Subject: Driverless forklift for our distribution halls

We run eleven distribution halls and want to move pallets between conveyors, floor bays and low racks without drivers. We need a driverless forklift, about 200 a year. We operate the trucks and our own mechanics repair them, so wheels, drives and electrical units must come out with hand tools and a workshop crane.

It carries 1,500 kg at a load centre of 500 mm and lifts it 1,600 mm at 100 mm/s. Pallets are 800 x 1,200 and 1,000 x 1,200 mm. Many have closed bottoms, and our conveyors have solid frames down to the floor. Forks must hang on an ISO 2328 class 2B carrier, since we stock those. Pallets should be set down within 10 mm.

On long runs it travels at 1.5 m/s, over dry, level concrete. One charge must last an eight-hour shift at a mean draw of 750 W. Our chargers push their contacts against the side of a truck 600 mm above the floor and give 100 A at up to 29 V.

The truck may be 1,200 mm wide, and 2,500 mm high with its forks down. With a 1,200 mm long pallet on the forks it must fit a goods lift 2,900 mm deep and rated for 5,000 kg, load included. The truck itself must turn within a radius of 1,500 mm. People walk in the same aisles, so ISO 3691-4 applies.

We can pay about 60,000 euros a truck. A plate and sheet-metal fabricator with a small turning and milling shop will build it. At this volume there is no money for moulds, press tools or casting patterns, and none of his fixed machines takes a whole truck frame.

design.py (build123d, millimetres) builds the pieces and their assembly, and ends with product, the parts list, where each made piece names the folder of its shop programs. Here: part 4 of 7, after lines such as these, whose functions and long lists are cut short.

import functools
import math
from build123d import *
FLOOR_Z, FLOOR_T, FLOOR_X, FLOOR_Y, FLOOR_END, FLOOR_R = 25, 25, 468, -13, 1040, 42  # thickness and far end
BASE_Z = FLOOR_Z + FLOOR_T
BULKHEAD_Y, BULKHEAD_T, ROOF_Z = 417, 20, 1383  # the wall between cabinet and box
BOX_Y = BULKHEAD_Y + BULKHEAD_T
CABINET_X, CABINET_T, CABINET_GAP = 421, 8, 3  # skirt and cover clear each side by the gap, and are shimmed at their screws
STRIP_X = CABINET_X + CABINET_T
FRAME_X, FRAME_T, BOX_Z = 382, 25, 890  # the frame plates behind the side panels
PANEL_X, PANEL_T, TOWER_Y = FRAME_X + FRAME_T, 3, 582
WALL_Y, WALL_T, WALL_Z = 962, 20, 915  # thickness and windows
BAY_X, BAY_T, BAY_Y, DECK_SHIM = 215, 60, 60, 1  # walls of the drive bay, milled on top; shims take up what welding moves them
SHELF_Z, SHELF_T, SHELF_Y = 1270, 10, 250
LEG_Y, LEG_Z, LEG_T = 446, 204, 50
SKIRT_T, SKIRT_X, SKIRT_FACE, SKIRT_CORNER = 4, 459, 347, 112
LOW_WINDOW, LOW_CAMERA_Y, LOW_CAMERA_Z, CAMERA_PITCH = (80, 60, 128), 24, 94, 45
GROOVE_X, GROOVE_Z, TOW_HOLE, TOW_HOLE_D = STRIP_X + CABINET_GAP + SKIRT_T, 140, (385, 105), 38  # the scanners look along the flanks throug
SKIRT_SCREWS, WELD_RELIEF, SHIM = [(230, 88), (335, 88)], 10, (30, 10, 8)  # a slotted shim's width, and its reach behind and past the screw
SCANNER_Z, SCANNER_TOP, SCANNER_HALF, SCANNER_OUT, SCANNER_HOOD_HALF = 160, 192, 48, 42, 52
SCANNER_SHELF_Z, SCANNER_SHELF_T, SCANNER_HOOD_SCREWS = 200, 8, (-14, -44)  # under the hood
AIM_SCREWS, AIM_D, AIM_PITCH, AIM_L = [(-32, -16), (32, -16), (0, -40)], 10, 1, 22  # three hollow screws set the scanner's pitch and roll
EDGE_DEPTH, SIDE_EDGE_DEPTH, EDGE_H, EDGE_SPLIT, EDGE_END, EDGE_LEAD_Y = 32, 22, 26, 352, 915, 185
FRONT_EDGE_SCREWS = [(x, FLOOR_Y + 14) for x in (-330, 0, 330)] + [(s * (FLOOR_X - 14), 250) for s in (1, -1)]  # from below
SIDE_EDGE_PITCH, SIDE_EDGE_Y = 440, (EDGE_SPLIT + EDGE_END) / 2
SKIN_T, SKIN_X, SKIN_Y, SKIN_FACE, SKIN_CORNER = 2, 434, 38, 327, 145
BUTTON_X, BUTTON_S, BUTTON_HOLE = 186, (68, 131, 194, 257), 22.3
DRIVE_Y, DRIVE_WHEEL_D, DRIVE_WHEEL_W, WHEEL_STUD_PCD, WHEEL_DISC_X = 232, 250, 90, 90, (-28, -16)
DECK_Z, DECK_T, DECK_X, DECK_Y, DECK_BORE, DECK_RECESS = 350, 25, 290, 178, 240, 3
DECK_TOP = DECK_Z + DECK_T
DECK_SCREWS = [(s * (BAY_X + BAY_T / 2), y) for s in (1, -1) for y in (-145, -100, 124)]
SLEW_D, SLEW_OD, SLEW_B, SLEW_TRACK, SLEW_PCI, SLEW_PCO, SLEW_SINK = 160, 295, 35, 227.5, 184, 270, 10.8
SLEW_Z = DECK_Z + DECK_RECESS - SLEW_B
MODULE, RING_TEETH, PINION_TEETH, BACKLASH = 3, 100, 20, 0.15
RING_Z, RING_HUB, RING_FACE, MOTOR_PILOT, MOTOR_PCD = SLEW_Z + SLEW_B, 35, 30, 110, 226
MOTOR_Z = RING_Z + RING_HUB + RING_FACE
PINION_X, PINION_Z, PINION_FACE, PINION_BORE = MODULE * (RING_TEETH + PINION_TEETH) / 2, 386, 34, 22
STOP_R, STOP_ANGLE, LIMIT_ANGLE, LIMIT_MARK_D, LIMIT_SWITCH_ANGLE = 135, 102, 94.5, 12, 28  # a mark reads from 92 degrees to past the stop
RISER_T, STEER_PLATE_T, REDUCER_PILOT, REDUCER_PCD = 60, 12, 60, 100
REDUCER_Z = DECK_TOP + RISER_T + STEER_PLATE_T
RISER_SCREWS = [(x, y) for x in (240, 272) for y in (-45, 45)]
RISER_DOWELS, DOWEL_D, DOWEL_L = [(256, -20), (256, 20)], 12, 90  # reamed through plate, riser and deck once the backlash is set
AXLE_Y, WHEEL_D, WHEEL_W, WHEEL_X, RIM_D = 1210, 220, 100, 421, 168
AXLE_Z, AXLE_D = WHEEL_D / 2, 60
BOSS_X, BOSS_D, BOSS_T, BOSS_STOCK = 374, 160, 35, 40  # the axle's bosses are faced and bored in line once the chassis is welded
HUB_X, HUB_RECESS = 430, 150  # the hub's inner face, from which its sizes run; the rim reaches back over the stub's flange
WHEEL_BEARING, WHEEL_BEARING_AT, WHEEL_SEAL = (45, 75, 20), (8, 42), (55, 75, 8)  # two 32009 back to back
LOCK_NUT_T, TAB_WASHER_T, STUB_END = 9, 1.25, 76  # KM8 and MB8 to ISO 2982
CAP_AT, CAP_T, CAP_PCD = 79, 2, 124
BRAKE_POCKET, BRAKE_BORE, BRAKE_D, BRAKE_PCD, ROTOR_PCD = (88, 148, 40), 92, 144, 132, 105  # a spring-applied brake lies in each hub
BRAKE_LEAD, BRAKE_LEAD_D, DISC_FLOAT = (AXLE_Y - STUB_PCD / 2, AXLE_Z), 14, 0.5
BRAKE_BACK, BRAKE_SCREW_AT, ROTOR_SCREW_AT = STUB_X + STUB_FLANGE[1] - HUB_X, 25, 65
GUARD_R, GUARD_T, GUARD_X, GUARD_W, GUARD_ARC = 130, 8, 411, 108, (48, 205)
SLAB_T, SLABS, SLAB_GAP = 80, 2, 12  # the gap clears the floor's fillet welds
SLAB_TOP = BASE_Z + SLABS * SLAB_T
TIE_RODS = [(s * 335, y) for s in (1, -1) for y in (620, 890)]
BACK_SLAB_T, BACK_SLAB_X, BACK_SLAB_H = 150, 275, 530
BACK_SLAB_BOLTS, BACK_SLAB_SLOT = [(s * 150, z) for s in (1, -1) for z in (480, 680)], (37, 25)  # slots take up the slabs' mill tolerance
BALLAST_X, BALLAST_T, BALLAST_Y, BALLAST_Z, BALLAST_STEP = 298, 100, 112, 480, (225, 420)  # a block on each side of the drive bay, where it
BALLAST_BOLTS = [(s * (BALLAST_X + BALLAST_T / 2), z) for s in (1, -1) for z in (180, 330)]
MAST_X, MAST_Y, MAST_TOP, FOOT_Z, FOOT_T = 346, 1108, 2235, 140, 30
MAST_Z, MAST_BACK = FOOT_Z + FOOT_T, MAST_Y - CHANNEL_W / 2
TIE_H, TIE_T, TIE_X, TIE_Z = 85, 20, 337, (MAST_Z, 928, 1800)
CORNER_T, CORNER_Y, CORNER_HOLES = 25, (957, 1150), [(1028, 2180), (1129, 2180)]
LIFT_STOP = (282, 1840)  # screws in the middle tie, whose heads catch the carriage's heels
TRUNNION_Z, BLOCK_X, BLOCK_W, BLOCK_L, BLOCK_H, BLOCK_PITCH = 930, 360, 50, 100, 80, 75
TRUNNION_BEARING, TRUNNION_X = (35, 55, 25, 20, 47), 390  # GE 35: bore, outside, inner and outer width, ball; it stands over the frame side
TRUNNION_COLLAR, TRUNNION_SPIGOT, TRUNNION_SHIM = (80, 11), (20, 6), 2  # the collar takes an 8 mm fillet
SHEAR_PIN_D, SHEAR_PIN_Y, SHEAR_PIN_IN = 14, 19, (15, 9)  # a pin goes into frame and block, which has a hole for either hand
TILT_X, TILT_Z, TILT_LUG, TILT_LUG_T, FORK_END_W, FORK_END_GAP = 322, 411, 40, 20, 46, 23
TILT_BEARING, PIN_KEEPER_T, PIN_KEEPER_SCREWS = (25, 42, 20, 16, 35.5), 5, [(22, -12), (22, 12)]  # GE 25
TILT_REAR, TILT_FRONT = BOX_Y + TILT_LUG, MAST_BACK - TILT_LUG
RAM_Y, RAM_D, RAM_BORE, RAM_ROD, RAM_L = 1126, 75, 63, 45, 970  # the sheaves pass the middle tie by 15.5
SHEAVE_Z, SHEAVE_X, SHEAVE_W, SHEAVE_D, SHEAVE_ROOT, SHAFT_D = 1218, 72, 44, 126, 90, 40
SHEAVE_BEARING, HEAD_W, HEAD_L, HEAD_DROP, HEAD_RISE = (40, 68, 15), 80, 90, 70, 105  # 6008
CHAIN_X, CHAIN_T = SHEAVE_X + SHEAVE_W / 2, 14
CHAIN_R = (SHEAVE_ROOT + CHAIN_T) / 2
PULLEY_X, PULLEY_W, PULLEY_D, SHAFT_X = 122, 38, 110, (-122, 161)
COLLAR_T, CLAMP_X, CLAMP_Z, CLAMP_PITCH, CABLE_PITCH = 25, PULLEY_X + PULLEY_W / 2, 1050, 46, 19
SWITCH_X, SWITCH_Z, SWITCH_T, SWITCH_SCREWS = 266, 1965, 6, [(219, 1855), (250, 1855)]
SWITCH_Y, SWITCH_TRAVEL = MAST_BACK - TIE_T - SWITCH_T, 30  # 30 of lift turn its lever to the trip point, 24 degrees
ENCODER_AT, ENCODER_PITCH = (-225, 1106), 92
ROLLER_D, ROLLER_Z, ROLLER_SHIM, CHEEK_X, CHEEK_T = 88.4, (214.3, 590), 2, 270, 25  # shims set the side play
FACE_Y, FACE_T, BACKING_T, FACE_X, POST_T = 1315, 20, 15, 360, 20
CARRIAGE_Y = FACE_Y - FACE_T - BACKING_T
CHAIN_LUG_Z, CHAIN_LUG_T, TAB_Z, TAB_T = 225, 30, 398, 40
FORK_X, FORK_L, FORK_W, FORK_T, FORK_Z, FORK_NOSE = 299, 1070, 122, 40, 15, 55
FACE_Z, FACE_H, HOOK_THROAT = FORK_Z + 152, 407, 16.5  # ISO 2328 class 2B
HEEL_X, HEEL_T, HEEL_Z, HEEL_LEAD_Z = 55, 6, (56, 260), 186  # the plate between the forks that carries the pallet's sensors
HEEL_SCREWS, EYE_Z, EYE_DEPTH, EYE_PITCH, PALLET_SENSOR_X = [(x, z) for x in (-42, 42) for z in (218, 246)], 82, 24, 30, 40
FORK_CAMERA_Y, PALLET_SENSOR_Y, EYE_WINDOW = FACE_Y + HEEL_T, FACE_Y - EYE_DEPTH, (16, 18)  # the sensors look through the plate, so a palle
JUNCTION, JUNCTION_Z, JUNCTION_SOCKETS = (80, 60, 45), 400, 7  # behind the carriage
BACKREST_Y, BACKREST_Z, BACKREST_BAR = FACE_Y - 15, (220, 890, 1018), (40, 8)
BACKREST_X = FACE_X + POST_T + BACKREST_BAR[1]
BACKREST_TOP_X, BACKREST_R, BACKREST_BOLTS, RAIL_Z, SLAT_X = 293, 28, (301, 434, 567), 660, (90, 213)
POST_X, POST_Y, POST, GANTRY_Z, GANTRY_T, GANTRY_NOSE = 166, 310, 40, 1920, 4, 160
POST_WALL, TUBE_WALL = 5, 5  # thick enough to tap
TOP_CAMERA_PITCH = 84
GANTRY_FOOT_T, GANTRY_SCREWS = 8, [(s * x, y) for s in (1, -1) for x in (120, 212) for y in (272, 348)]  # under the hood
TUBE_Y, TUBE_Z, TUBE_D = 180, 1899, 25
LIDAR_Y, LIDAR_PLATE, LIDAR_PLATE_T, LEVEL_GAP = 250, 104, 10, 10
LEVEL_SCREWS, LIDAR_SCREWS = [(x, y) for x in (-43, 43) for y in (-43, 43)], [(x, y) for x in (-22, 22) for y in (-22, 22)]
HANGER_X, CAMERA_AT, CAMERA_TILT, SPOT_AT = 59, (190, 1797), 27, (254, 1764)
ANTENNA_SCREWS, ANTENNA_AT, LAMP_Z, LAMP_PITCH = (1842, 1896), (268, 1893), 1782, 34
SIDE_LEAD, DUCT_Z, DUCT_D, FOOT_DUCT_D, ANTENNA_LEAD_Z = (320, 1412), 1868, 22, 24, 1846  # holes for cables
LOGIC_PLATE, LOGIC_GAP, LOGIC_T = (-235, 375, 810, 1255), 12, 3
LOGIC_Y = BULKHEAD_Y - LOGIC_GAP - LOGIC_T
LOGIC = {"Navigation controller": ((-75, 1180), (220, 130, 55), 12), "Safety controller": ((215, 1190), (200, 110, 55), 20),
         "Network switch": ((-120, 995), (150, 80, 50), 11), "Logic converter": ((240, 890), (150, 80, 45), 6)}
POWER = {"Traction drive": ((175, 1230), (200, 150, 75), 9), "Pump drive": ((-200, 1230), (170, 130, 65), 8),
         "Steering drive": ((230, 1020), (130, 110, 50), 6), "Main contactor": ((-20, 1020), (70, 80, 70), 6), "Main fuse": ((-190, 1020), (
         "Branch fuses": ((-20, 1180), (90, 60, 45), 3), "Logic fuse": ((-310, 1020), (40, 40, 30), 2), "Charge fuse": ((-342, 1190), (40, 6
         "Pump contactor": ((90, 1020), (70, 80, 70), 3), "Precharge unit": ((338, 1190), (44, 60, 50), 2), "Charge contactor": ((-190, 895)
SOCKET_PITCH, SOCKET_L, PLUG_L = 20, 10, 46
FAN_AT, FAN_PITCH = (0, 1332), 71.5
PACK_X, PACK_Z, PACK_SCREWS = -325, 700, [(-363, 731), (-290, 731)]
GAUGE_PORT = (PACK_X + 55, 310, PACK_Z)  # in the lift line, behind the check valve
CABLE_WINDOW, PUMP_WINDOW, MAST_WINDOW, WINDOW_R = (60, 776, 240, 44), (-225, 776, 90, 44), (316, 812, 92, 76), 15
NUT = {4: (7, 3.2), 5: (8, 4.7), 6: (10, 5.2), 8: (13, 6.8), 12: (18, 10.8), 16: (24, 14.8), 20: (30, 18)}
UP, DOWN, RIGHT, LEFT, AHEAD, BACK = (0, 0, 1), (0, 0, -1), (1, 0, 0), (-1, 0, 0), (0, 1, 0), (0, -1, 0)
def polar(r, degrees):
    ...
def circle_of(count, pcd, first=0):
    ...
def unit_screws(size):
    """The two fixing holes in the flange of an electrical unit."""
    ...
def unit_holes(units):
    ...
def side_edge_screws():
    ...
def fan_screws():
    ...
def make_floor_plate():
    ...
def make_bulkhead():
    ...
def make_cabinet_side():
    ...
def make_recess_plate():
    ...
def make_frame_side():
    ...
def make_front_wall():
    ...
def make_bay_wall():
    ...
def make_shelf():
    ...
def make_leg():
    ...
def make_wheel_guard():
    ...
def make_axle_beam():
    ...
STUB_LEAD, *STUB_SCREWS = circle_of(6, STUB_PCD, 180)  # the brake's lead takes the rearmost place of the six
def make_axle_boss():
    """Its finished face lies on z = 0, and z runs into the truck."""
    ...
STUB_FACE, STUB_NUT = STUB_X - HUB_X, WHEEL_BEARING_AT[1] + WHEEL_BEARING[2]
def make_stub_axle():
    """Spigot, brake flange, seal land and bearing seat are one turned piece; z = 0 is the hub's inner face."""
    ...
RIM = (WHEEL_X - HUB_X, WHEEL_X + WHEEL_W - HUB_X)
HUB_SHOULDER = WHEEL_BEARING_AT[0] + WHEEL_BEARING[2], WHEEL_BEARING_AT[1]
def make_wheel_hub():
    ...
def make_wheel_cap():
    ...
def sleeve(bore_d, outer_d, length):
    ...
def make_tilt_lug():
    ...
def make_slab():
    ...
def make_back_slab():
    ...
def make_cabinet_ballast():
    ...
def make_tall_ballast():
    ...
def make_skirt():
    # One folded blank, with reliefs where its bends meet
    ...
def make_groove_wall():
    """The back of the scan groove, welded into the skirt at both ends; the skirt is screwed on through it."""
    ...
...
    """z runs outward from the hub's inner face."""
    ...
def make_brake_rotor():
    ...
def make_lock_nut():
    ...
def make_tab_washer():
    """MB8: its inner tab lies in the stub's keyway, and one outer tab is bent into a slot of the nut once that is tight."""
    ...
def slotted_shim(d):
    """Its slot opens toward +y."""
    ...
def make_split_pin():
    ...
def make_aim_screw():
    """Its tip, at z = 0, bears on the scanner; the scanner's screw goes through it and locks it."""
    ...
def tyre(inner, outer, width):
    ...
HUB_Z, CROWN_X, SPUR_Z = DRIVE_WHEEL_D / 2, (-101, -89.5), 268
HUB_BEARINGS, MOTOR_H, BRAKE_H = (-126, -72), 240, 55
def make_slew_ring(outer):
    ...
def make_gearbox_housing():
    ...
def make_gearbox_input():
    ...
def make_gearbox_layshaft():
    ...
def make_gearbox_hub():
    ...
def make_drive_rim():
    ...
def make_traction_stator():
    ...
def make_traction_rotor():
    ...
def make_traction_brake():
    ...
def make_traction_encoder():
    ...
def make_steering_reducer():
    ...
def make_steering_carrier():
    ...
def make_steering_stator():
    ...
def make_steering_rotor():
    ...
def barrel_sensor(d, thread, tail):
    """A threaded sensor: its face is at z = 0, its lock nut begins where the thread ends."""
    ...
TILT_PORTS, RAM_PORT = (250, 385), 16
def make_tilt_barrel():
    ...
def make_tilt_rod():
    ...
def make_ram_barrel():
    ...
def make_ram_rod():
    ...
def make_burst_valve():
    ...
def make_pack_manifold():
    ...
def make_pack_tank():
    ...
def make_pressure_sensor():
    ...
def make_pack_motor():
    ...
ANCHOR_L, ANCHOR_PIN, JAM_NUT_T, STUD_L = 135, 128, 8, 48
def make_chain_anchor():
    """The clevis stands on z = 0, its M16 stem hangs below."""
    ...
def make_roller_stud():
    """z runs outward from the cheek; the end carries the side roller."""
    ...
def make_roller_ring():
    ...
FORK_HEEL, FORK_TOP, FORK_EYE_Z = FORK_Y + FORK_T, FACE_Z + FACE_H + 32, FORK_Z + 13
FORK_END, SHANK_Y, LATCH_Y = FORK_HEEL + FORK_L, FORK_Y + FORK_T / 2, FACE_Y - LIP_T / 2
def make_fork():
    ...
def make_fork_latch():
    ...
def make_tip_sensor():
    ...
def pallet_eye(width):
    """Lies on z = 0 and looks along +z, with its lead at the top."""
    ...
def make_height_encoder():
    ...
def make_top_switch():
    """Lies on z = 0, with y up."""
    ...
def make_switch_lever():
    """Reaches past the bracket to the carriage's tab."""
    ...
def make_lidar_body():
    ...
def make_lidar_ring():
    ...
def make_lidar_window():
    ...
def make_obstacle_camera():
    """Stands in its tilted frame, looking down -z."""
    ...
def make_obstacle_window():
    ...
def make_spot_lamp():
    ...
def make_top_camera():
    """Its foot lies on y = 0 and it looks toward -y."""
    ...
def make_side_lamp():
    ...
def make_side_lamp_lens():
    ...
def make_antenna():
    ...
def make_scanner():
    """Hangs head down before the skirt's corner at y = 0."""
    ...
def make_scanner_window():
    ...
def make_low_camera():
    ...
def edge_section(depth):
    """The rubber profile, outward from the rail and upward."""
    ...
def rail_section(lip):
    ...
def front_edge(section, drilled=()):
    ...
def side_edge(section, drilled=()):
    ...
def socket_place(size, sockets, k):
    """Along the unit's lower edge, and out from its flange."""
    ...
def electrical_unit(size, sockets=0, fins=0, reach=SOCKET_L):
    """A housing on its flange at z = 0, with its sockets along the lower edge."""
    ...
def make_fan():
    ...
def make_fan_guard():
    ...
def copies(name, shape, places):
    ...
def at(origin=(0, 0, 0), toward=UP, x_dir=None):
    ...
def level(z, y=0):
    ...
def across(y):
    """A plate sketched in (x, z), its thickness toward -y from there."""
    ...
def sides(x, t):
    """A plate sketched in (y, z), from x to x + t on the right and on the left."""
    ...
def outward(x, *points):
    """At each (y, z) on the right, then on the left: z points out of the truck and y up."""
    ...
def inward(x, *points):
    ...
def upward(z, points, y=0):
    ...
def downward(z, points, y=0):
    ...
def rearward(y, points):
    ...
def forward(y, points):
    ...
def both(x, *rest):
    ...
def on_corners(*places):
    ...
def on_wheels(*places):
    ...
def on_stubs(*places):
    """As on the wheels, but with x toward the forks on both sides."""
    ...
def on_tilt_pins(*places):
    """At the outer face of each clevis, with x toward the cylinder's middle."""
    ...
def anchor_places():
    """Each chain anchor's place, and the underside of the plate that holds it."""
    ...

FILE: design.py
def socket(unit, k, lane):
    """The corners of a lead from an electrical unit's socket: down, then out to the plane y = lane."""
    (x, z), size, sockets = (LOGIC | POWER)[unit]
    along, out = socket_place(size, sockets, k)
    x, y, z, drop = (x + along, LOGIC_Y - out, z - size[1] / 2 - PLUG_L, 22) if unit in LOGIC else (x + along, BOX_Y + out, z - size[1] / 2 - SOCKET_L, 42)
    return [(x, y, z), (x, y, z - drop), (x, lane, z - drop)]


def cable(d, finish, *route, bend=3.2):
    """A cable along corners, bent to so many diameters; a name in the route says which body carries the corners after it."""
    body, points, bodies = "chassis", [], []
    for item in route:
        if isinstance(item, str):
            body = item
        else:
            points.append(Vector(item))
            bodies.append(body)
    ways = [(b - a).normalized() for a, b in zip(points, points[1:])]
    through = [(bodies[0], points[0], ways[0])]
    for body, p, u, v in zip(bodies[1:], points[1:], ways, ways[1:]):
        back = bend * d * math.tan(math.radians(u.get_angle(v) / 2))
        through += [(body, p - u * back, u), (body, p + v * back, v)] if back > 0.5 else [(body, p, v)]
    through.append((bodies[-1], points[-1], ways[-1]))
    through = [now for before, now in zip([None, *through], through) if not before or (now[1] - before[1]).length > 0.5]
    return {"d": d, "finish": finish, "through": [[b, [round(c, 2) for c in p], [round(c, 3) for c in u]] for b, p, u in through]}


BLACK, SKIRT, WHITE, YELLOW = "#1d1d1f paint", "#28282a paint", "#e9e9ec paint", "#fbd12a paint"
BUTTONS = [(-BUTTON_X, s) for s in BUTTON_S] + [(BUTTON_X, s) for s in BUTTON_S[:2]]

if __name__ == "__main__":
    assembly = Compound(children=[
        *copies("Floor plate", make_floor_plate(), level(FLOOR_Z)),  # Floor plate
        *copies("Bulkhead", make_bulkhead(), across(BOX_Y)),  # Bulkhead
        *copies("Cabinet side", make_cabinet_side(), sides(CABINET_X, CABINET_T)),  # Cabinet side
        *copies("Recess plate", make_recess_plate(), sides(CABINET_X - 4, 4)),  # Recess plate
        *copies("Frame side", make_frame_side(), sides(FRAME_X, FRAME_T)),  # Frame side
        *copies("Front wall", make_front_wall(), across(WALL_Y + WALL_T)),  # Front wall
        *copies("Cable window edging", edging(CABLE_WINDOW, BULKHEAD_T), rearward(BULKHEAD_Y, [CABLE_WINDOW[:2]])),  # Cable window edging
        *copies("Pump window edging", edging(PUMP_WINDOW, BULKHEAD_T), rearward(BULKHEAD_Y, [PUMP_WINDOW[:2]])),  # Pump window edging
        *copies("Mast window edging", edging(MAST_WINDOW, WALL_T), forward(WALL_Y + WALL_T, both(*MAST_WINDOW[:2]))),  # Mast window edging
        *copies("Bay wall", make_bay_wall(), sides(BAY_X, BAY_T)),  # Bay wall
        *copies("Shelf", make_shelf(), level(SHELF_Z)),  # Shelf
        *copies("Leg", make_leg(), sides(PANEL_X, LEG_T)),  # Leg
        *copies("Wheel guard", make_wheel_guard(), [place * Rot(0, 0, GUARD_ARC[0]) for place in (at((GUARD_X, AXLE_Y, AXLE_Z), RIGHT, AHEAD), at((-GUARD_X - GUARD_W, AXLE_Y, AXLE_Z), RIGHT, AHEAD))]),  # Wheel guard
        *copies("Axle beam", make_axle_beam(), [at((0, AXLE_Y, AXLE_Z), RIGHT)]),  # Axle beam
        *copies("Axle boss", make_axle_boss(), on_stubs(Pos(0, 0, STUB_FACE) * Rot(180, 0, 0))),  # Axle boss
        *copies("Stub axle", make_stub_axle(), on_stubs(Pos())),  # Stub axle
        *copies("Stub screw, thread lock", cap_screw(12, 50), on_stubs(*downward(BOSS_X - HUB_X, STUB_SCREWS))),  # Stub screw, thread lock
        *copies("Brake lead grommet", grommet(BRAKE_LEAD_D, 8, 18, BOSS_T), inward(BOSS_X, BRAKE_LEAD)),  # Brake lead grommet
        *copies("Tilt lug", make_tilt_lug(), [Pos(0, TILT_REAR, TILT_Z) * p for p in sides(TILT_X - TILT_LUG_T / 2, TILT_LUG_T)] + [Pos(0, TILT_FRONT, TILT_Z) * p * Rot(0, 0, 180) for p in sides(TILT_X - TILT_LUG_T / 2, TILT_LUG_T)]),  # Tilt lug
        *copies("Tilt bearing outer ring", joint_ring(TILT_BEARING, True), on_tilt_pins(Pos(0, 0, -FORK_END_W / 2))),  # Tilt bearing outer ring
        *copies("Tilt bearing inner ring", joint_ring(TILT_BEARING, False), on_tilt_pins(Pos(0, 0, -FORK_END_W / 2))),  # Tilt bearing inner ring
        *copies("Skirt", make_skirt(), level(0)),  # Skirt
        *copies("Groove wall", make_groove_wall(), sides(GROOVE_X - SKIRT_T, SKIRT_T)),  # Groove wall
        *copies("Groove roof", make_groove_roof(), [Pos(0, 0, GROOVE_Z), Pos(0, 0, GROOVE_Z + SKIRT_T) * Rot(0, 180, 0)]),  # Groove roof
        *copies("Scanner shelf", make_scanner_shelf(), on_corners(Pos(0, 0, SCANNER_SHELF_Z))),  # Scanner shelf
        *copies("Camera plate", make_camera_plate(), level(0)),  # Camera plate
        *copies("Skirt shim", slotted_shim(8), outward(STRIP_X, *SKIRT_SCREWS)),  # Skirt shim
        *copies("Skirt screw, thread lock", button_screw(8, 16), outward(GROOVE_X, *SKIRT_SCREWS)),  # Skirt screw, thread lock
        *copies("Counterweight slab", make_slab(), [Pos(0, 0, BASE_Z + k * SLAB_T) for k in range(SLABS)]),  # Counterweight slab
        *copies("Back counterweight", make_back_slab(), across(BOX_Y + BACK_SLAB_T)),  # Back counterweight
        *copies("Cabinet counterweight", make_cabinet_ballast(), sides(BALLAST_X, BALLAST_T)[1:]),  # Cabinet counterweight
        *copies("Tall cabinet counterweight", make_tall_ballast(), sides(BALLAST_X, BALLAST_T)[:1]),  # Tall cabinet counterweight
        *copies("Tie bolt", cap_screw(16, 180), upward(SLAB_TOP, TIE_RODS)),  # Tie bolt
        *copies("Counterweight washer", sleeve(21, 37, 3), rearward(BULKHEAD_Y, BACK_SLAB_BOLTS) + forward(BOX_Y, BALLAST_BOLTS)),  # Counterweight washer
        *copies("Counterweight bolt", cap_screw(20, 55), rearward(BULKHEAD_Y - 3, BACK_SLAB_BOLTS) + forward(BOX_Y + 3, BALLAST_BOLTS)),  # Counterweight bolt
        *copies("Wheel brake stator", make_brake_stator(), on_wheels(Pos())),  # Wheel brake stator
        *copies("Wheel brake rotor", make_brake_rotor(), on_wheels(Pos())),  # Wheel brake rotor
        *copies("Brake screw, thread lock", cap_screw(6, 40), on_wheels(*upward(BRAKE_SCREW_AT, circle_of(6, BRAKE_PCD, 30)))),  # Brake screw, thread lock
        *copies("Rotor screw, thread lock", cap_screw(6, 35), on_wheels(*upward(ROTOR_SCREW_AT, circle_of(6, ROTOR_PCD)))),  # Rotor screw, thread lock
        *copies("Wheel hub", make_wheel_hub(), on_wheels(Pos())),  # Wheel hub
        *copies("Load tyre", tyre(RIM_D, WHEEL_D, WHEEL_W), on_wheels(Pos(0, 0, RIM[0]))),  # Load tyre
        *copies("Wheel seal", make_shaft_seal(), on_wheels(Pos())),  # Wheel seal
        *copies("Wheel bearing outer ring", taper_ring(WHEEL_BEARING, True), on_wheels(Pos(0, 0, WHEEL_BEARING_AT[0]), Pos(0, 0, WHEEL_BEARING_AT[1] + WHEEL_BEARING[2]) * Rot(180, 0, 0))),  # Wheel bearing outer ring
        *copies("Wheel bearing inner ring", taper_ring(WHEEL_BEARING, False), on_wheels(Pos(0, 0, WHEEL_BEARING_AT[0]), Pos(0, 0, WHEEL_BEARING_AT[1] + WHEEL_BEARING[2]) * Rot(180, 0, 0))),  # Wheel bearing inner ring
        *copies("Wheel spacer", sleeve(45.1, 55, HUB_SHOULDER[1] - HUB_SHOULDER[0]), on_wheels(Pos(0, 0, HUB_SHOULDER[0]))),  # Wheel spacer
        *copies("Axle tab washer", make_tab_washer(), on_stubs(Pos(0, 0, STUB_NUT))),  # Axle tab washer
        *copies("Axle lock nut", make_lock_nut(), on_stubs(Pos(0, 0, STUB_NUT + TAB_WASHER_T))),  # Axle lock nut
        *copies("Wheel cap", make_wheel_cap(), on_wheels(Pos(0, 0, CAP_AT))),  # Wheel cap
        *copies("Wheel cap screw, thread lock", button_screw(6, 12), on_wheels(*upward(CAP_AT + CAP_T, circle_of(3, CAP_PCD, 90)))),  # Wheel cap screw, thread lock
        *copies("Deck", make_deck(), level(DECK_Z, DRIVE_Y)),  # Deck
        *copies("Deck shim", sleeve(17, 40, DECK_SHIM), upward(DECK_Z - DECK_SHIM, DECK_SCREWS, DRIVE_Y)),  # Deck shim
        *copies("Deck screw", cap_screw(16, 50), upward(DECK_TOP, DECK_SCREWS, DRIVE_Y)),  # Deck screw
        *copies("Slewing bearing outer ring", make_slew_ring(True), level(SLEW_Z, DRIVE_Y)),  # Slewing bearing outer ring
        *copies("Slewing bearing inner ring", make_slew_ring(False), level(SLEW_Z, DRIVE_Y)),  # Slewing bearing inner ring
        *copies("Slewing bearing screw", cap_screw(10, 40), downward(SLEW_Z + SLEW_SINK, circle_of(12, SLEW_PCO), DRIVE_Y)),  # Slewing bearing screw
        *copies("Gearbox housing", make_gearbox_housing(), level(0, DRIVE_Y)),  # Gearbox housing
        *copies("Gearbox input pinion", make_gearbox_input(), level(0, DRIVE_Y)),  # Gearbox input pinion
        *copies("Gearbox layshaft", make_gearbox_layshaft(), level(0, DRIVE_Y)),  # Gearbox layshaft
        *copies("Gearbox hub", make_gearbox_hub(), level(0, DRIVE_Y)),  # Gearbox hub
        *copies("Gearbox taper roller bearing", sleeve(50.04, 80, 20), [at((x, DRIVE_Y, HUB_Z), RIGHT) for x in HUB_BEARINGS]),  # Gearbox taper roller bearing
        *copies("Drive wheel rim", make_drive_rim(), level(0, DRIVE_Y)),  # Drive wheel rim
        *copies("Drive tyre", tyre(200, DRIVE_WHEEL_D, DRIVE_WHEEL_W), [at((-DRIVE_WHEEL_W / 2, DRIVE_Y, HUB_Z), RIGHT)]),  # Drive tyre
        *copies("Wheel nut", nut(12, 18, 12, 26), [at((WHEEL_DISC_X[1], DRIVE_Y + y, HUB_Z + z), RIGHT) for y, z in circle_of(5, WHEEL_STUD_PCD)]),  # Wheel nut

        *copies("Ring gear", make_ring_gear(), level(RING_Z, DRIVE_Y)),  # Ring gear
        *copies("Ring gear screw", cap_screw(10, 110), upward(MOTOR_Z - 11, circle_of(12, SLEW_PCI), DRIVE_Y)),  # Ring gear screw
        *copies("Steering stop screw, thread lock", cap_screw(10, 20), downward(RING_Z + RING_HUB, [(-STOP_R, 0)], DRIVE_Y) + upward(DECK_TOP, [polar(STOP_R, 180 + s * STOP_ANGLE) for s in (1, -1)], DRIVE_Y)),  # Steering stop screw, thread lock
        *copies("Traction motor stator", make_traction_stator(), level(MOTOR_Z, DRIVE_Y)),  # Traction motor stator
        *copies("Traction motor rotor", make_traction_rotor(), level(MOTOR_Z, DRIVE_Y)),  # Traction motor rotor
        *copies("Traction brake", make_traction_brake(), level(MOTOR_Z + MOTOR_H, DRIVE_Y)),  # Traction brake
        *copies("Traction encoder", make_traction_encoder(), level(MOTOR_Z + MOTOR_H + BRAKE_H, DRIVE_Y)),  # Traction encoder
        *copies("Motor screw", cap_screw(8, 25), upward(MOTOR_Z + 14, circle_of(4, MOTOR_PCD, 45), DRIVE_Y)),  # Motor screw
        *copies("Steering riser", make_steering_riser(), level(DECK_TOP, DRIVE_Y)),  # Steering riser
        *copies("Steering plate", make_steering_plate(), level(DECK_TOP + RISER_T, DRIVE_Y)),  # Steering plate
        *copies("Riser screw", cap_screw(10, 90), upward(REDUCER_Z, RISER_SCREWS, DRIVE_Y)),  # Riser screw
        *copies("Riser dowel", dowel(DOWEL_D, DOWEL_L), upward(REDUCER_Z - DOWEL_L, RISER_DOWELS, DRIVE_Y)),  # Riser dowel
        *copies("Steering reducer", make_steering_reducer(), [Pos(PINION_X, DRIVE_Y, REDUCER_Z)]),  # Steering reducer
        *copies("Steering reducer carrier", make_steering_carrier(), [Pos(PINION_X, DRIVE_Y, REDUCER_Z) * Rot(0, 0, 180 / PINION_TEETH)]),  # Steering reducer carrier
        *copies("Steering motor stator", make_steering_stator(), [Pos(PINION_X, DRIVE_Y, REDUCER_Z + 95)]),  # Steering motor stator
        *copies("Steering motor rotor", make_steering_rotor(), [Pos(PINION_X, DRIVE_Y, REDUCER_Z + 95)]),  # Steering motor rotor
        *copies("Reducer screw", cap_screw(6, 22), upward(REDUCER_Z + 12, reducer_screws(), DRIVE_Y)),  # Reducer screw
        *copies("Steering pinion", make_pinion(), [Pos(PINION_X, DRIVE_Y, PINION_Z) * Rot(0, 0, 180 / PINION_TEETH)]),  # Steering pinion
        *copies("Pinion washer", sleeve(6.6, 30, 2), downward(PINION_Z, [(PINION_X, 0)], DRIVE_Y)),  # Pinion washer
        *copies("Pinion screw, thread lock", button_screw(6, 16), downward(PINION_Z - 2, [(PINION_X, 0)], DRIVE_Y)),  # Pinion screw, thread lock
        *copies("Steering limit switch", barrel_sensor(8, REDUCER_Z - MOTOR_Z - 1.5, 18), upward(MOTOR_Z + 1.5, [polar(STOP_R, LIMIT_SWITCH_ANGLE)], DRIVE_Y)),  # Steering limit switch
        *copies("Tilt cylinder barrel", make_tilt_barrel(), [Pos(x, TILT_REAR, TILT_Z) for x in (TILT_X, -TILT_X)]),  # Tilt cylinder barrel
        *copies("Tilt cylinder rod", make_tilt_rod(), [Pos(x, TILT_REAR, TILT_Z) for x in (TILT_X, -TILT_X)]),  # Tilt cylinder rod
        *copies("Tilt pin", make_tilt_pin(), on_tilt_pins(Pos())),  # Tilt pin
        *copies("Pin keeper", make_pin_keeper(), on_tilt_pins(Pos())),  # Pin keeper
        *copies("Pin keeper screw, thread lock", cap_screw(6, 16), on_tilt_pins(*upward(PIN_KEEPER_T, PIN_KEEPER_SCREWS))),  # Pin keeper screw, thread lock
        *copies("Power pack manifold", make_pack_manifold(), [Pos(PACK_X, 0, 0)]),  # Power pack manifold
        *copies("Power pack tank", make_pack_tank(), [Pos(PACK_X, 0, 0)]),  # Power pack tank
        *copies("Power pack motor", make_pack_motor(), [Pos(PACK_X, 0, 0)]),  # Power pack motor
        *copies("Power pack screw", cap_screw(10, 40), forward(BOX_Y, PACK_SCREWS)),  # Power pack screw
        *copies("Load pressure sensor", make_pressure_sensor(), [at(GAUGE_PORT, RIGHT)]),  # Load pressure sensor
        *copies("Mast upright", make_upright(), [at((s * MAST_X, MAST_Y, MAST_Z), UP, (0, s, 0)) for s in (1, -1)]),  # Mast upright
        *copies("Mast foot", make_mast_foot(), level(FOOT_Z)),  # Mast foot
        *copies("Foot tie", make_foot_tie(), rearward(MAST_BACK, [(0, TIE_Z[0])])),  # Foot tie
        *copies("Lower tie", make_lower_tie(), rearward(MAST_BACK, [(0, TIE_Z[1])])),  # Lower tie
        *copies("Middle tie", make_middle_tie(), rearward(MAST_BACK, [(0, TIE_Z[2])])),  # Middle tie
        *copies("Top tube", make_top_tube(), [at((0, CORNER_Y[0] + 28, MAST_TOP - 39), RIGHT, AHEAD)]),  # Top tube
        *copies("Corner plate", make_corner_plate(), sides(MAST_X, CORNER_T)),  # Corner plate
        *copies("Trunnion", make_trunnion(), outward(MAST_X, (MAST_Y, TRUNNION_Z))),  # Trunnion
        *copies("Ram collar", make_ram_collar(), level(TIE_Z[1] - COLLAR_T)),  # Ram collar
        *copies("Trunnion block", make_trunnion_block(), outward(BLOCK_X, (MAST_Y, TRUNNION_Z))),  # Trunnion block
        *copies("Trunnion bearing outer ring", joint_ring(TRUNNION_BEARING, True), outward(TRUNNION_X, (MAST_Y, TRUNNION_Z))),  # Trunnion bearing outer ring
        *copies("Trunnion bearing inner ring", joint_ring(TRUNNION_BEARING, False), outward(TRUNNION_X, (MAST_Y, TRUNNION_Z))),  # Trunnion bearing inner ring
        *copies("Trunnion shim", sleeve(TRUNNION_BEARING[0] + 0.1, 45, TRUNNION_SHIM), outward(MAST_X + TRUNNION_SHOULDER, (MAST_Y, TRUNNION_Z))),  # Trunnion shim
        *copies("Shear pin", make_shear_pin(), upward(BOX_Z, both(FRAME_X + FRAME_T / 2, MAST_Y + SHEAR_PIN_Y))),  # Shear pin
        *copies("Trunnion screw, thread lock", cap_screw(12, 90), upward(BOX_Z + BLOCK_H - 13, [p for e in (1, -1) for p in both(FRAME_X + FRAME_T / 2, MAST_Y + e * BLOCK_PITCH / 2)])),  # Trunnion screw, thread lock
        *copies("Lift stop screw, thread lock", cap_screw(16, 20), forward(MAST_BACK, both(*LIFT_STOP))),  # Lift stop screw, thread lock
        *copies("Lift cylinder barrel", make_ram_barrel(), level(MAST_Z, RAM_Y)),  # Lift cylinder barrel
        *copies("Lift cylinder rod", make_ram_rod(), level(MAST_Z, RAM_Y)),  # Lift cylinder rod
        *copies("Hose-burst valve", make_burst_valve(), [at((-RAM_D / 2, RAM_Y, MAST_Z + RAM_PORT), LEFT, DOWN)]),  # Hose-burst valve
        *copies("Collar screw, thread lock", set_screw(10, 20), [at(Vector(0, RAM_Y, TIE_Z[1] - COLLAR_T / 2) + Vector(way) * (RAM_D / 2 + 20), way) for way in (RIGHT, LEFT, AHEAD, BACK)]),  # Collar screw, thread lock
        *copies("Crosshead", make_crosshead(), [at((0, RAM_Y, SHEAVE_Z), RIGHT, AHEAD)]),  # Crosshead
        *copies("Chain guard", make_chain_guard(), [Pos(s * HEAD_W / 2, RAM_Y, SHEAVE_Z + SHEAVE_D / 2 + 9) * Rot(0, 0, 90 - s * 90) for s in (1, -1)]),  # Chain guard
        *copies("Crosshead screw, thread lock", set_screw(8, 25), forward(RAM_Y + ROD_SOCKET[0] / 2 + 24.97, [(0, SHEAVE_Z - HEAD_DROP + ROD_SOCKET[1] / 2)]) + forward(RAM_Y + SHAFT_D / 2 + 25, [(0, SHEAVE_Z)])),  # Crosshead screw, thread lock
        *copies("Crosshead plug screw, thread lock", cap_screw(8, 12), [Pos(0, RAM_Y, SHEAVE_Z + HEAD_RISE)]),  # Crosshead plug screw, thread lock
        *copies("Sheave shaft", make_sheave_shaft(), [at((0, RAM_Y, SHEAVE_Z), RIGHT, AHEAD)]),  # Sheave shaft
        *copies("Sheave spacer", make_sheave_spacer(), outward(HEAD_W / 2, (RAM_Y, SHEAVE_Z))),  # Sheave spacer
        *copies("Chain sheave", make_sheave(), outward(SHEAVE_X, (RAM_Y, SHEAVE_Z))),  # Chain sheave
        *copies("Sheave bearing outer ring", bearing_ring(SHEAVE_BEARING, True), [p * Pos(0, 0, z) for p in outward(SHEAVE_X, (RAM_Y, SHEAVE_Z)) for z in (0, SHEAVE_W - SHEAVE_BEARING[2])]),  # Sheave bearing outer ring
        *copies("Sheave bearing inner ring", bearing_ring(SHEAVE_BEARING, False), [p * Pos(0, 0, z) for p in outward(SHEAVE_X, (RAM_Y, SHEAVE_Z)) for z in (0, SHEAVE_W - SHEAVE_BEARING[2])]),  # Sheave bearing inner ring
        *copies("Pulley spacer", make_pulley_spacer(), outward(SHEAVE_X + SHEAVE_W, (RAM_Y, SHEAVE_Z))),  # Pulley spacer
        *copies("Cable pulley", make_cable_pulley(), outward(PULLEY_X, (RAM_Y, SHEAVE_Z))[:1]),  # Cable pulley
        *copies("Shaft keeper", make_keeper(), outward(SHAFT_X[1], (RAM_Y, SHEAVE_Z))[:1] + outward(-SHAFT_X[0], (RAM_Y, SHEAVE_Z))[1:]),  # Shaft keeper
        *copies("Keeper screw, thread lock", button_screw(10, 20), outward(SHAFT_X[1] + 6, (RAM_Y, SHEAVE_Z))[:1] + outward(-SHAFT_X[0] + 6, (RAM_Y, SHEAVE_Z))[1:]),  # Keeper screw, thread lock
        *copies("Chain anchor", make_chain_anchor(), [Pos(x, y, z) for x, y, z, _ in anchor_places()]),  # Chain anchor
        *copies("Anchor nut", nut(16), upward(TIE_Z[1], both(CHAIN_X, RAM_Y - CHAIN_R)) + downward(TIE_Z[1] - COLLAR_T, both(CHAIN_X, RAM_Y - CHAIN_R)) + upward(CHAIN_LUG_Z + CHAIN_LUG_T, both(CHAIN_X, RAM_Y + CHAIN_R)) + downward(CHAIN_LUG_Z, both(CHAIN_X, RAM_Y + CHAIN_R))),  # Anchor nut
        *copies("Anchor jam nut", nut(16, high=JAM_NUT_T), [at((x, y, under - NUT[16][1]), DOWN, RIGHT) for x, y, _, under in anchor_places()]),  # Anchor jam nut
        *copies("Anchor split pin", make_split_pin(), [at((x + math.copysign(8, x), y, z - ANCHOR_PIN), (x, 0, 0), UP) for x, y, z, _ in anchor_places()]),  # Anchor split pin
        *copies("Cable clamp", make_cable_clamp(), [Pos(CLAMP_X, MAST_BACK - TIE_T / 2, CLAMP_Z)]),  # Cable clamp
        *copies("Cable gland", make_gland(), [Pos(CLAMP_X + s * CABLE_PITCH / 2, y, z) * Rot(0, 0, 90) for y, z in ((MAST_BACK + 12, CLAMP_Z + 40), (RAM_Y + CHAIN_R, CHAIN_LUG_Z + CHAIN_LUG_T)) for s in (1, -1)]),  # Cable gland
        *copies("Clamp bush", sleeve(8.4, 12, 40), upward(CLAMP_Z, [(CLAMP_X + s * CLAMP_PITCH / 2, MAST_BACK - TIE_T / 2) for s in (1, -1)])),  # Clamp bush
        *copies("Clamp washer", sleeve(8.4, 16, 1.6), upward(CLAMP_Z + 40, [(CLAMP_X + s * CLAMP_PITCH / 2, MAST_BACK - TIE_T / 2) for s in (1, -1)])),  # Clamp washer
        *copies("Clamp sleeve", sleeve(8.4, 16, CLAMP_Z - TIE_Z[1] - TIE_H), upward(TIE_Z[1] + TIE_H, [(CLAMP_X + s * CLAMP_PITCH / 2, MAST_BACK - TIE_T / 2) for s in (1, -1)])),  # Clamp sleeve
        *copies("Clamp screw", cap_screw(8, 90), upward(CLAMP_Z + 41.6, [(CLAMP_X + s * CLAMP_PITCH / 2, MAST_BACK - TIE_T / 2) for s in (1, -1)])),  # Clamp screw
        *copies("Switch bracket", make_switch_bracket(), across(MAST_BACK - TIE_T)),  # Switch bracket
        *copies("Switch bracket screw, thread lock", cap_screw(6, 16), rearward(SWITCH_Y, SWITCH_SCREWS)),  # Switch bracket screw, thread lock
        *copies("Top limit switch", make_top_switch(), rearward(SWITCH_Y, [(SWITCH_X, SWITCH_Z)])),  # Top limit switch
        *copies("Top switch lever", make_switch_lever(), rearward(SWITCH_Y, [(SWITCH_X, SWITCH_Z)])),  # Top switch lever
        *copies("Switch screw", cap_screw(5, 35), rearward(SWITCH_Y - 20, switch_screws())),  # Switch screw
        *copies("Switch nut", nut(5, 8, 5, 11.8), forward(SWITCH_Y + SWITCH_T, switch_screws())),  # Switch nut
        *copies("Height encoder", make_height_encoder(), upward(MAST_Z, [ENCODER_AT])),  # Height encoder
        *copies("Encoder screw, thread lock", cap_screw(5, 12), upward(MAST_Z + 4, [(ENCODER_AT[0], ENCODER_AT[1] + s * ENCODER_PITCH / 2) for s in (1, -1)])),  # Encoder screw, thread lock
        *copies("Tilt encoder", electrical_unit((40, 50, 24)), forward(MAST_BACK, [(200, MAST_Z + TIE_H / 2)])),  # Tilt encoder
        *copies("Tilt encoder screw, thread lock", cap_screw(5, 12), forward(MAST_BACK + 3, [(200 + x, MAST_Z + TIE_H / 2) for x, _ in unit_screws((40,))])),  # Tilt encoder screw, thread lock
        *copies("Carriage cheek", make_carriage_cheek(), sides(CHEEK_X, CHEEK_T)),  # Carriage cheek
        *copies("Carriage back", make_carriage_back(), across(CARRIAGE_Y + BACKING_T)),  # Carriage back
        *copies("Carriage face", make_carriage_face(), across(FACE_Y)),  # Carriage face
        *copies("Carriage post", make_carriage_post(), sides(FACE_X, POST_T)),  # Carriage post
        *copies("Chain lug", make_chain_lug(), [Pos(CHAIN_X, 0, CHAIN_LUG_Z), Pos(-CHAIN_X, 0, CHAIN_LUG_Z + CHAIN_LUG_T) * Rot(0, 180, 0)]),  # Chain lug
        *copies("Carriage tab", make_carriage_tab(), [Pos(0, 0, TAB_Z), Pos(0, 0, TAB_Z + TAB_T) * Rot(0, 180, 0)]),  # Carriage tab
        *copies("Roller shim", sleeve(25.2, 50, ROLLER_SHIM), outward(CHEEK_X + CHEEK_T, *[(MAST_Y, z) for z in ROLLER_Z])),  # Roller shim
        *copies("Mast roller stud", make_roller_stud(), outward(CHEEK_X + CHEEK_T + ROLLER_SHIM, *[(MAST_Y, z) for z in ROLLER_Z])),  # Mast roller stud
        *copies("Mast roller", make_roller_ring(), outward(CHEEK_X + CHEEK_T + ROLLER_SHIM, *[(MAST_Y, z) for z in ROLLER_Z])),  # Mast roller
        *copies("Roller nut, thread lock", nut(20), inward(CHEEK_X, *[(MAST_Y, z) for z in ROLLER_Z])),  # Roller nut, thread lock
        *copies("Fork", make_fork(), upward(0, both(FORK_X, 0))),  # Fork
        *copies("Fork latch", make_fork_latch(), upward(FORK_TOP, both(FORK_X, LATCH_Y))),  # Fork latch
        *copies("Fork tip sensor", make_tip_sensor(), forward(FORK_END - FORK_NOSE, both(FORK_X, FORK_EYE_Z))),  # Fork tip sensor
        *copies("Fork stop screw, thread lock", cap_screw(8, 12), upward(FACE_Z + FACE_H, [(0, LATCH_Y)])),  # Fork stop screw, thread lock
        *copies("Heel plate", make_heel_plate(), across(FACE_Y + HEEL_T)),  # Heel plate
        *copies("Heel plate screw, thread lock", button_screw(6, 16), forward(FACE_Y + HEEL_T, HEEL_SCREWS)),  # Heel plate screw, thread lock
        *copies("Heel grommet", grommet(DUCT_D, 18, 27, HEEL_T), forward(FACE_Y + HEEL_T, [(0, HEEL_LEAD_Z)])),  # Heel grommet
        *copies("Pallet sensor", pallet_eye(22), forward(PALLET_SENSOR_Y, both(PALLET_SENSOR_X, EYE_Z))),  # Pallet sensor
        *copies("Fork camera", pallet_eye(48), forward(FORK_CAMERA_Y, [(0, EYE_Z)])),  # Fork camera
        *copies("Pallet sensor screw, thread lock", cap_screw(4, 30), rearward(PALLET_SENSOR_Y, eye_screws(-PALLET_SENSOR_X, PALLET_SENSOR_X)) + forward(FORK_CAMERA_Y + EYE_DEPTH - 4.5, eye_screws(0))),  # Pallet sensor screw, thread lock
        *copies("Carriage junction box", electrical_unit(JUNCTION, JUNCTION_SOCKETS), rearward(CARRIAGE_Y, [(0, JUNCTION_Z)])),  # Carriage junction box
        *copies("Junction box screw, thread lock", cap_screw(5, 12), rearward(CARRIAGE_Y - 3, [(x, JUNCTION_Z) for x, _ in unit_screws(JUNCTION)])),  # Junction box screw, thread lock
        *copies("Backrest hoop", make_backrest_hoop(), level(0, BACKREST_Y)),  # Backrest hoop
        *copies("Backrest rail", make_backrest_rail(), level(RAIL_Z, BACKREST_Y)),  # Backrest rail
        *copies("Backrest slat", make_backrest_slat(), upward(RAIL_Z + BACKREST_BAR[1], [p for x in SLAT_X for p in both(x, BACKREST_Y)])),  # Backrest slat
        *copies("Backrest screw, thread lock", button_screw(10, 25), outward(BACKREST_X, *[(BACKREST_Y, z) for z in BACKREST_BOLTS])),  # Backrest screw, thread lock
        *copies("Gantry foot", make_gantry_foot(), upward(SHELF_Z + SHELF_T, both(POST_X, POST_Y))),  # Gantry foot
        *copies("Gantry post", make_gantry_post(), [Pos(s * POST_X, POST_Y, POST_Z) * Rot(0, 0, 90 - s * 90) for s in (1, -1)]),  # Gantry post
        *copies("Gantry head", make_gantry_head(), level(0)),  # Gantry head
        *copies("Gantry tube", make_gantry_tube(), [at((0, TUBE_Y, TUBE_Z), RIGHT, DOWN)]),  # Gantry tube
        *copies("Post grommet", grommet(DUCT_D, 18, 27, POST_WALL + GANTRY_T), inward(HEAD_X - GANTRY_T, (POST_Y, DUCT_Z))),  # Post grommet
        *copies("Lidar gland", make_gland(), downward(GANTRY_Z - GANTRY_T, [(0, LIDAR_Y)])),  # Lidar gland
        *copies("Antenna grommet", grommet(9, 6, 11, POST_WALL), rearward(POST_Y - POST / 2, both(POST_X, ANTENNA_LEAD_Z))),  # Antenna grommet
        *copies("Shelf grommet", grommet(FOOT_DUCT_D, 20, 29, SHELF_T + GANTRY_FOOT_T), downward(SHELF_Z, both(POST_X, POST_Y))),  # Shelf grommet
        *copies("Gantry screw", cap_screw(8, 16), upward(POST_Z, GANTRY_SCREWS)),  # Gantry screw
        *copies("Camera hanger", make_camera_hanger(), sides(HANGER_X - 3, 3)),  # Camera hanger
        *copies("Lidar base", make_lidar_base(), level(GANTRY_Z, LIDAR_Y)),  # Lidar base
        *copies("Levelling plate", make_levelling_plate(), level(GANTRY_Z + LIDAR_PLATE_T + LEVEL_GAP, LIDAR_Y)),  # Levelling plate
        *copies("Levelling sleeve", sleeve(5.3, 10, LEVEL_GAP), upward(GANTRY_Z + LIDAR_PLATE_T, LEVEL_SCREWS, LIDAR_Y)),  # Levelling sleeve
        *copies("Levelling screw", cap_screw(5, 35), downward(GANTRY_Z - GANTRY_T, LEVEL_SCREWS, LIDAR_Y)),  # Levelling screw
        *copies("Navigation lidar", make_lidar_body(), level(GANTRY_Z + 2 * LIDAR_PLATE_T + LEVEL_GAP, LIDAR_Y)),  # Navigation lidar
        *copies("Lidar ring", make_lidar_ring(), level(GANTRY_Z + 2 * LIDAR_PLATE_T + LEVEL_GAP, LIDAR_Y)),  # Lidar ring
        *copies("Lidar window", make_lidar_window(), level(GANTRY_Z + 2 * LIDAR_PLATE_T + LEVEL_GAP, LIDAR_Y)),  # Lidar window
        *copies("Lidar screw", button_screw(5, 16), downward(GANTRY_Z + LIDAR_PLATE_T + LEVEL_GAP, LIDAR_SCREWS, LIDAR_Y)),  # Lidar screw
        *copies("Obstacle camera", make_obstacle_camera(), [Pos(0, *CAMERA_AT) * Rot(-CAMERA_TILT, 0, 0)]),  # Obstacle camera
        *copies("Obstacle camera window", make_obstacle_window(), [Pos(0, *CAMERA_AT) * Rot(-CAMERA_TILT, 0, 0)]),  # Obstacle camera window
        *copies("Warning spot lamp", make_spot_lamp(), [Pos(0, *SPOT_AT) * Rot(-CAMERA_TILT, 0, 0)]),  # Warning spot lamp
        *copies("Hanger screw, thread lock", button_screw(5, 10), outward(HANGER_X, *camera_screws(), SPOT_AT)),  # Hanger screw, thread lock
        *copies("Pallet rack camera", make_top_camera(), [Pos(0, TUBE_Y - TUBE_D / 2, TUBE_Z)]),  # Pallet rack camera
        *copies("Rack camera screw, thread lock", button_screw(5, 10), rearward(TUBE_Y - TUBE_D / 2 - 4, both(TOP_CAMERA_PITCH / 2, TUBE_Z))),  # Rack camera screw, thread lock
        *copies("Antenna plate", make_antenna_plate(), sides(POST_X + POST / 2, 4)),  # Antenna plate
        *copies("Gantry fitting screw, thread lock", button_screw(5, 10), outward(POST_X + POST / 2 + 4, *[(POST_Y, z) for z in (*ANTENNA_SCREWS, LAMP_Z - LAMP_PITCH / 2, LAMP_Z + LAMP_PITCH / 2)])),  # Gantry fitting screw, thread lock
        *copies("Antenna", make_antenna(), outward(POST_X + POST / 2 + 4, ANTENNA_AT)),  # Antenna
        *copies("Antenna nut", nut(12, 15, 4), inward(POST_X + POST / 2, ANTENNA_AT)),  # Antenna nut
        *copies("Side lamp", make_side_lamp(), outward(POST_X + POST / 2, (POST_Y, LAMP_Z))),  # Side lamp
        *copies("Side lamp lens", make_side_lamp_lens(), outward(POST_X + POST / 2, (POST_Y, LAMP_Z))),  # Side lamp lens
        *copies("Safety scanner", make_scanner(), on_corners(Pos())),  # Safety scanner
        *copies("Scanner window", make_scanner_window(), on_corners(Pos())),  # Scanner window
        *copies("Scanner aiming screw", make_aim_screw(), on_corners(*upward(SCANNER_TOP, AIM_SCREWS))),  # Scanner aiming screw
        *copies("Scanner screw, thread lock", button_screw(5, 35), on_corners(*upward(SCANNER_TOP + AIM_L, AIM_SCREWS))),  # Scanner screw, thread lock
        *copies("Scanner grommet", grommet(16, 10, 18, SKIRT_T), on_corners(*rearward(0, [(0, SCANNER_Z)]))),  # Scanner grommet
        *copies("Scanner hood", make_scanner_hood(), on_corners(Pos())),  # Scanner hood
        *copies("Scanner hood screw, thread lock", button_screw(4, 8), on_corners(*outward(SCANNER_HOOD_HALF + SKIN_T, *[(y, SCANNER_SHELF_Z + SCANNER_SHELF_T / 2) for y in SCANNER_HOOD_SCREWS]))),  # Scanner hood screw, thread lock
        *copies("Floor camera", make_low_camera(), [Pos(0, LOW_CAMERA_Y, LOW_CAMERA_Z)]),  # Floor camera
        *copies("Floor camera screw", cap_screw(4, 10), forward(LOW_CAMERA_Y + 4, both(CAMERA_PITCH / 2, LOW_CAMERA_Z))),  # Floor camera screw
        *copies("Bumper edge", front_edge(edge_section(EDGE_DEPTH)), level(0)),  # Bumper edge
        *copies("Bumper rail", front_edge(rail_section(False), FRONT_EDGE_SCREWS), level(0)),  # Bumper rail
        *copies("Side bumper edge", side_edge(edge_section(SIDE_EDGE_DEPTH)), [Pos(s * FLOOR_X, SIDE_EDGE_Y, 0) * Rot(0, 0, 90 - s * 90) for s in (1, -1)]),  # Side bumper edge
        *copies("Side bumper rail", side_edge(rail_section(True), (1, -1)), [Pos(s * FLOOR_X, SIDE_EDGE_Y, 0) * Rot(0, 0, 90 - s * 90) for s in (1, -1)]),  # Side bumper rail
        *copies("Bumper screw, thread lock", button_screw(5, 12), downward(FLOOR_Z - 3, FRONT_EDGE_SCREWS + side_edge_screws())),  # Bumper screw, thread lock
        *copies("Navigation controller", electrical_unit(*LOGIC["Navigation controller"][1:], 9, PLUG_L), rearward(LOGIC_Y, [LOGIC["Navigation controller"][0]])),  # Navigation controller
        *copies("Safety controller", electrical_unit(*LOGIC["Safety controller"][1:], 0, PLUG_L), rearward(LOGIC_Y, [LOGIC["Safety controller"][0]])),  # Safety controller
        *copies("Network switch", electrical_unit(*LOGIC["Network switch"][1:], 0, PLUG_L), rearward(LOGIC_Y, [LOGIC["Network switch"][0]])),  # Network switch
        *copies("Logic converter", electrical_unit(*LOGIC["Logic converter"][1:], 7, PLUG_L), rearward(LOGIC_Y, [LOGIC["Logic converter"][0]])),  # Logic converter
        *copies("Traction drive", electrical_unit(*POWER["Traction drive"][1:], 8), forward(BOX_Y, [POWER["Traction drive"][0]])),  # Traction drive
        *copies("Pump drive", electrical_unit(*POWER["Pump drive"][1:], 7), forward(BOX_Y, [POWER["Pump drive"][0]])),  # Pump drive
        *copies("Steering drive", electrical_unit(*POWER["Steering drive"][1:], 5), forward(BOX_Y, [POWER["Steering drive"][0]])),  # Steering drive
        *copies("Main contactor", electrical_unit(*POWER["Main contactor"][1:]), forward(BOX_Y, [POWER["Main contactor"][0]])),  # Main contactor
        *copies("Main fuse", electrical_unit(*POWER["Main fuse"][1:]), forward(BOX_Y, [POWER["Main fuse"][0]])),  # Main fuse
        *copies("Branch fuses", electrical_unit(*POWER["Branch fuses"][1:]), forward(BOX_Y, [POWER["Branch fuses"][0]])),  # Branch fuses
        *copies("Logic fuse", electrical_unit(*POWER["Logic fuse"][1:]), forward(BOX_Y, [POWER["Logic fuse"][0]])),  # Logic fuse
        *copies("Charge fuse", electrical_unit(*POWER["Charge fuse"][1:]), forward(BOX_Y, [POWER["Charge fuse"][0]])),  # Charge fuse
        *copies("Pump contactor", electrical_unit(*POWER["Pump contactor"][1:]), forward(BOX_Y, [POWER["Pump contactor"][0]])),  # Pump contactor
        *copies("Precharge unit", electrical_unit(*POWER["Precharge unit"][1:]), forward(BOX_Y, [POWER["Precharge unit"][0]])),  # Precharge unit
        *copies("Charge contactor", electrical_unit(*POWER["Charge contactor"][1:]), forward(BOX_Y, [POWER["Charge contactor"][0]])),  # Charge contactor
        *copies("Drive screw, thread lock", cap_screw(5, 12), forward(BOX_Y + 3, unit_holes(POWER))),  # Drive screw, thread lock
        *copies("Fan", make_fan(), forward(BOX_Y, [FAN_AT])),  # Fan
        *copies("Fan guard", make_fan_guard(), forward(BOX_Y + 25, [FAN_AT])),  # Fan guard
        *copies("Fan screw", cap_screw(4, 35), forward(BOX_Y + 27, fan_screws())),  # Fan screw
        *copies("Logic plate", make_logic_plate(), across(LOGIC_Y + LOGIC_T)),  # Logic plate
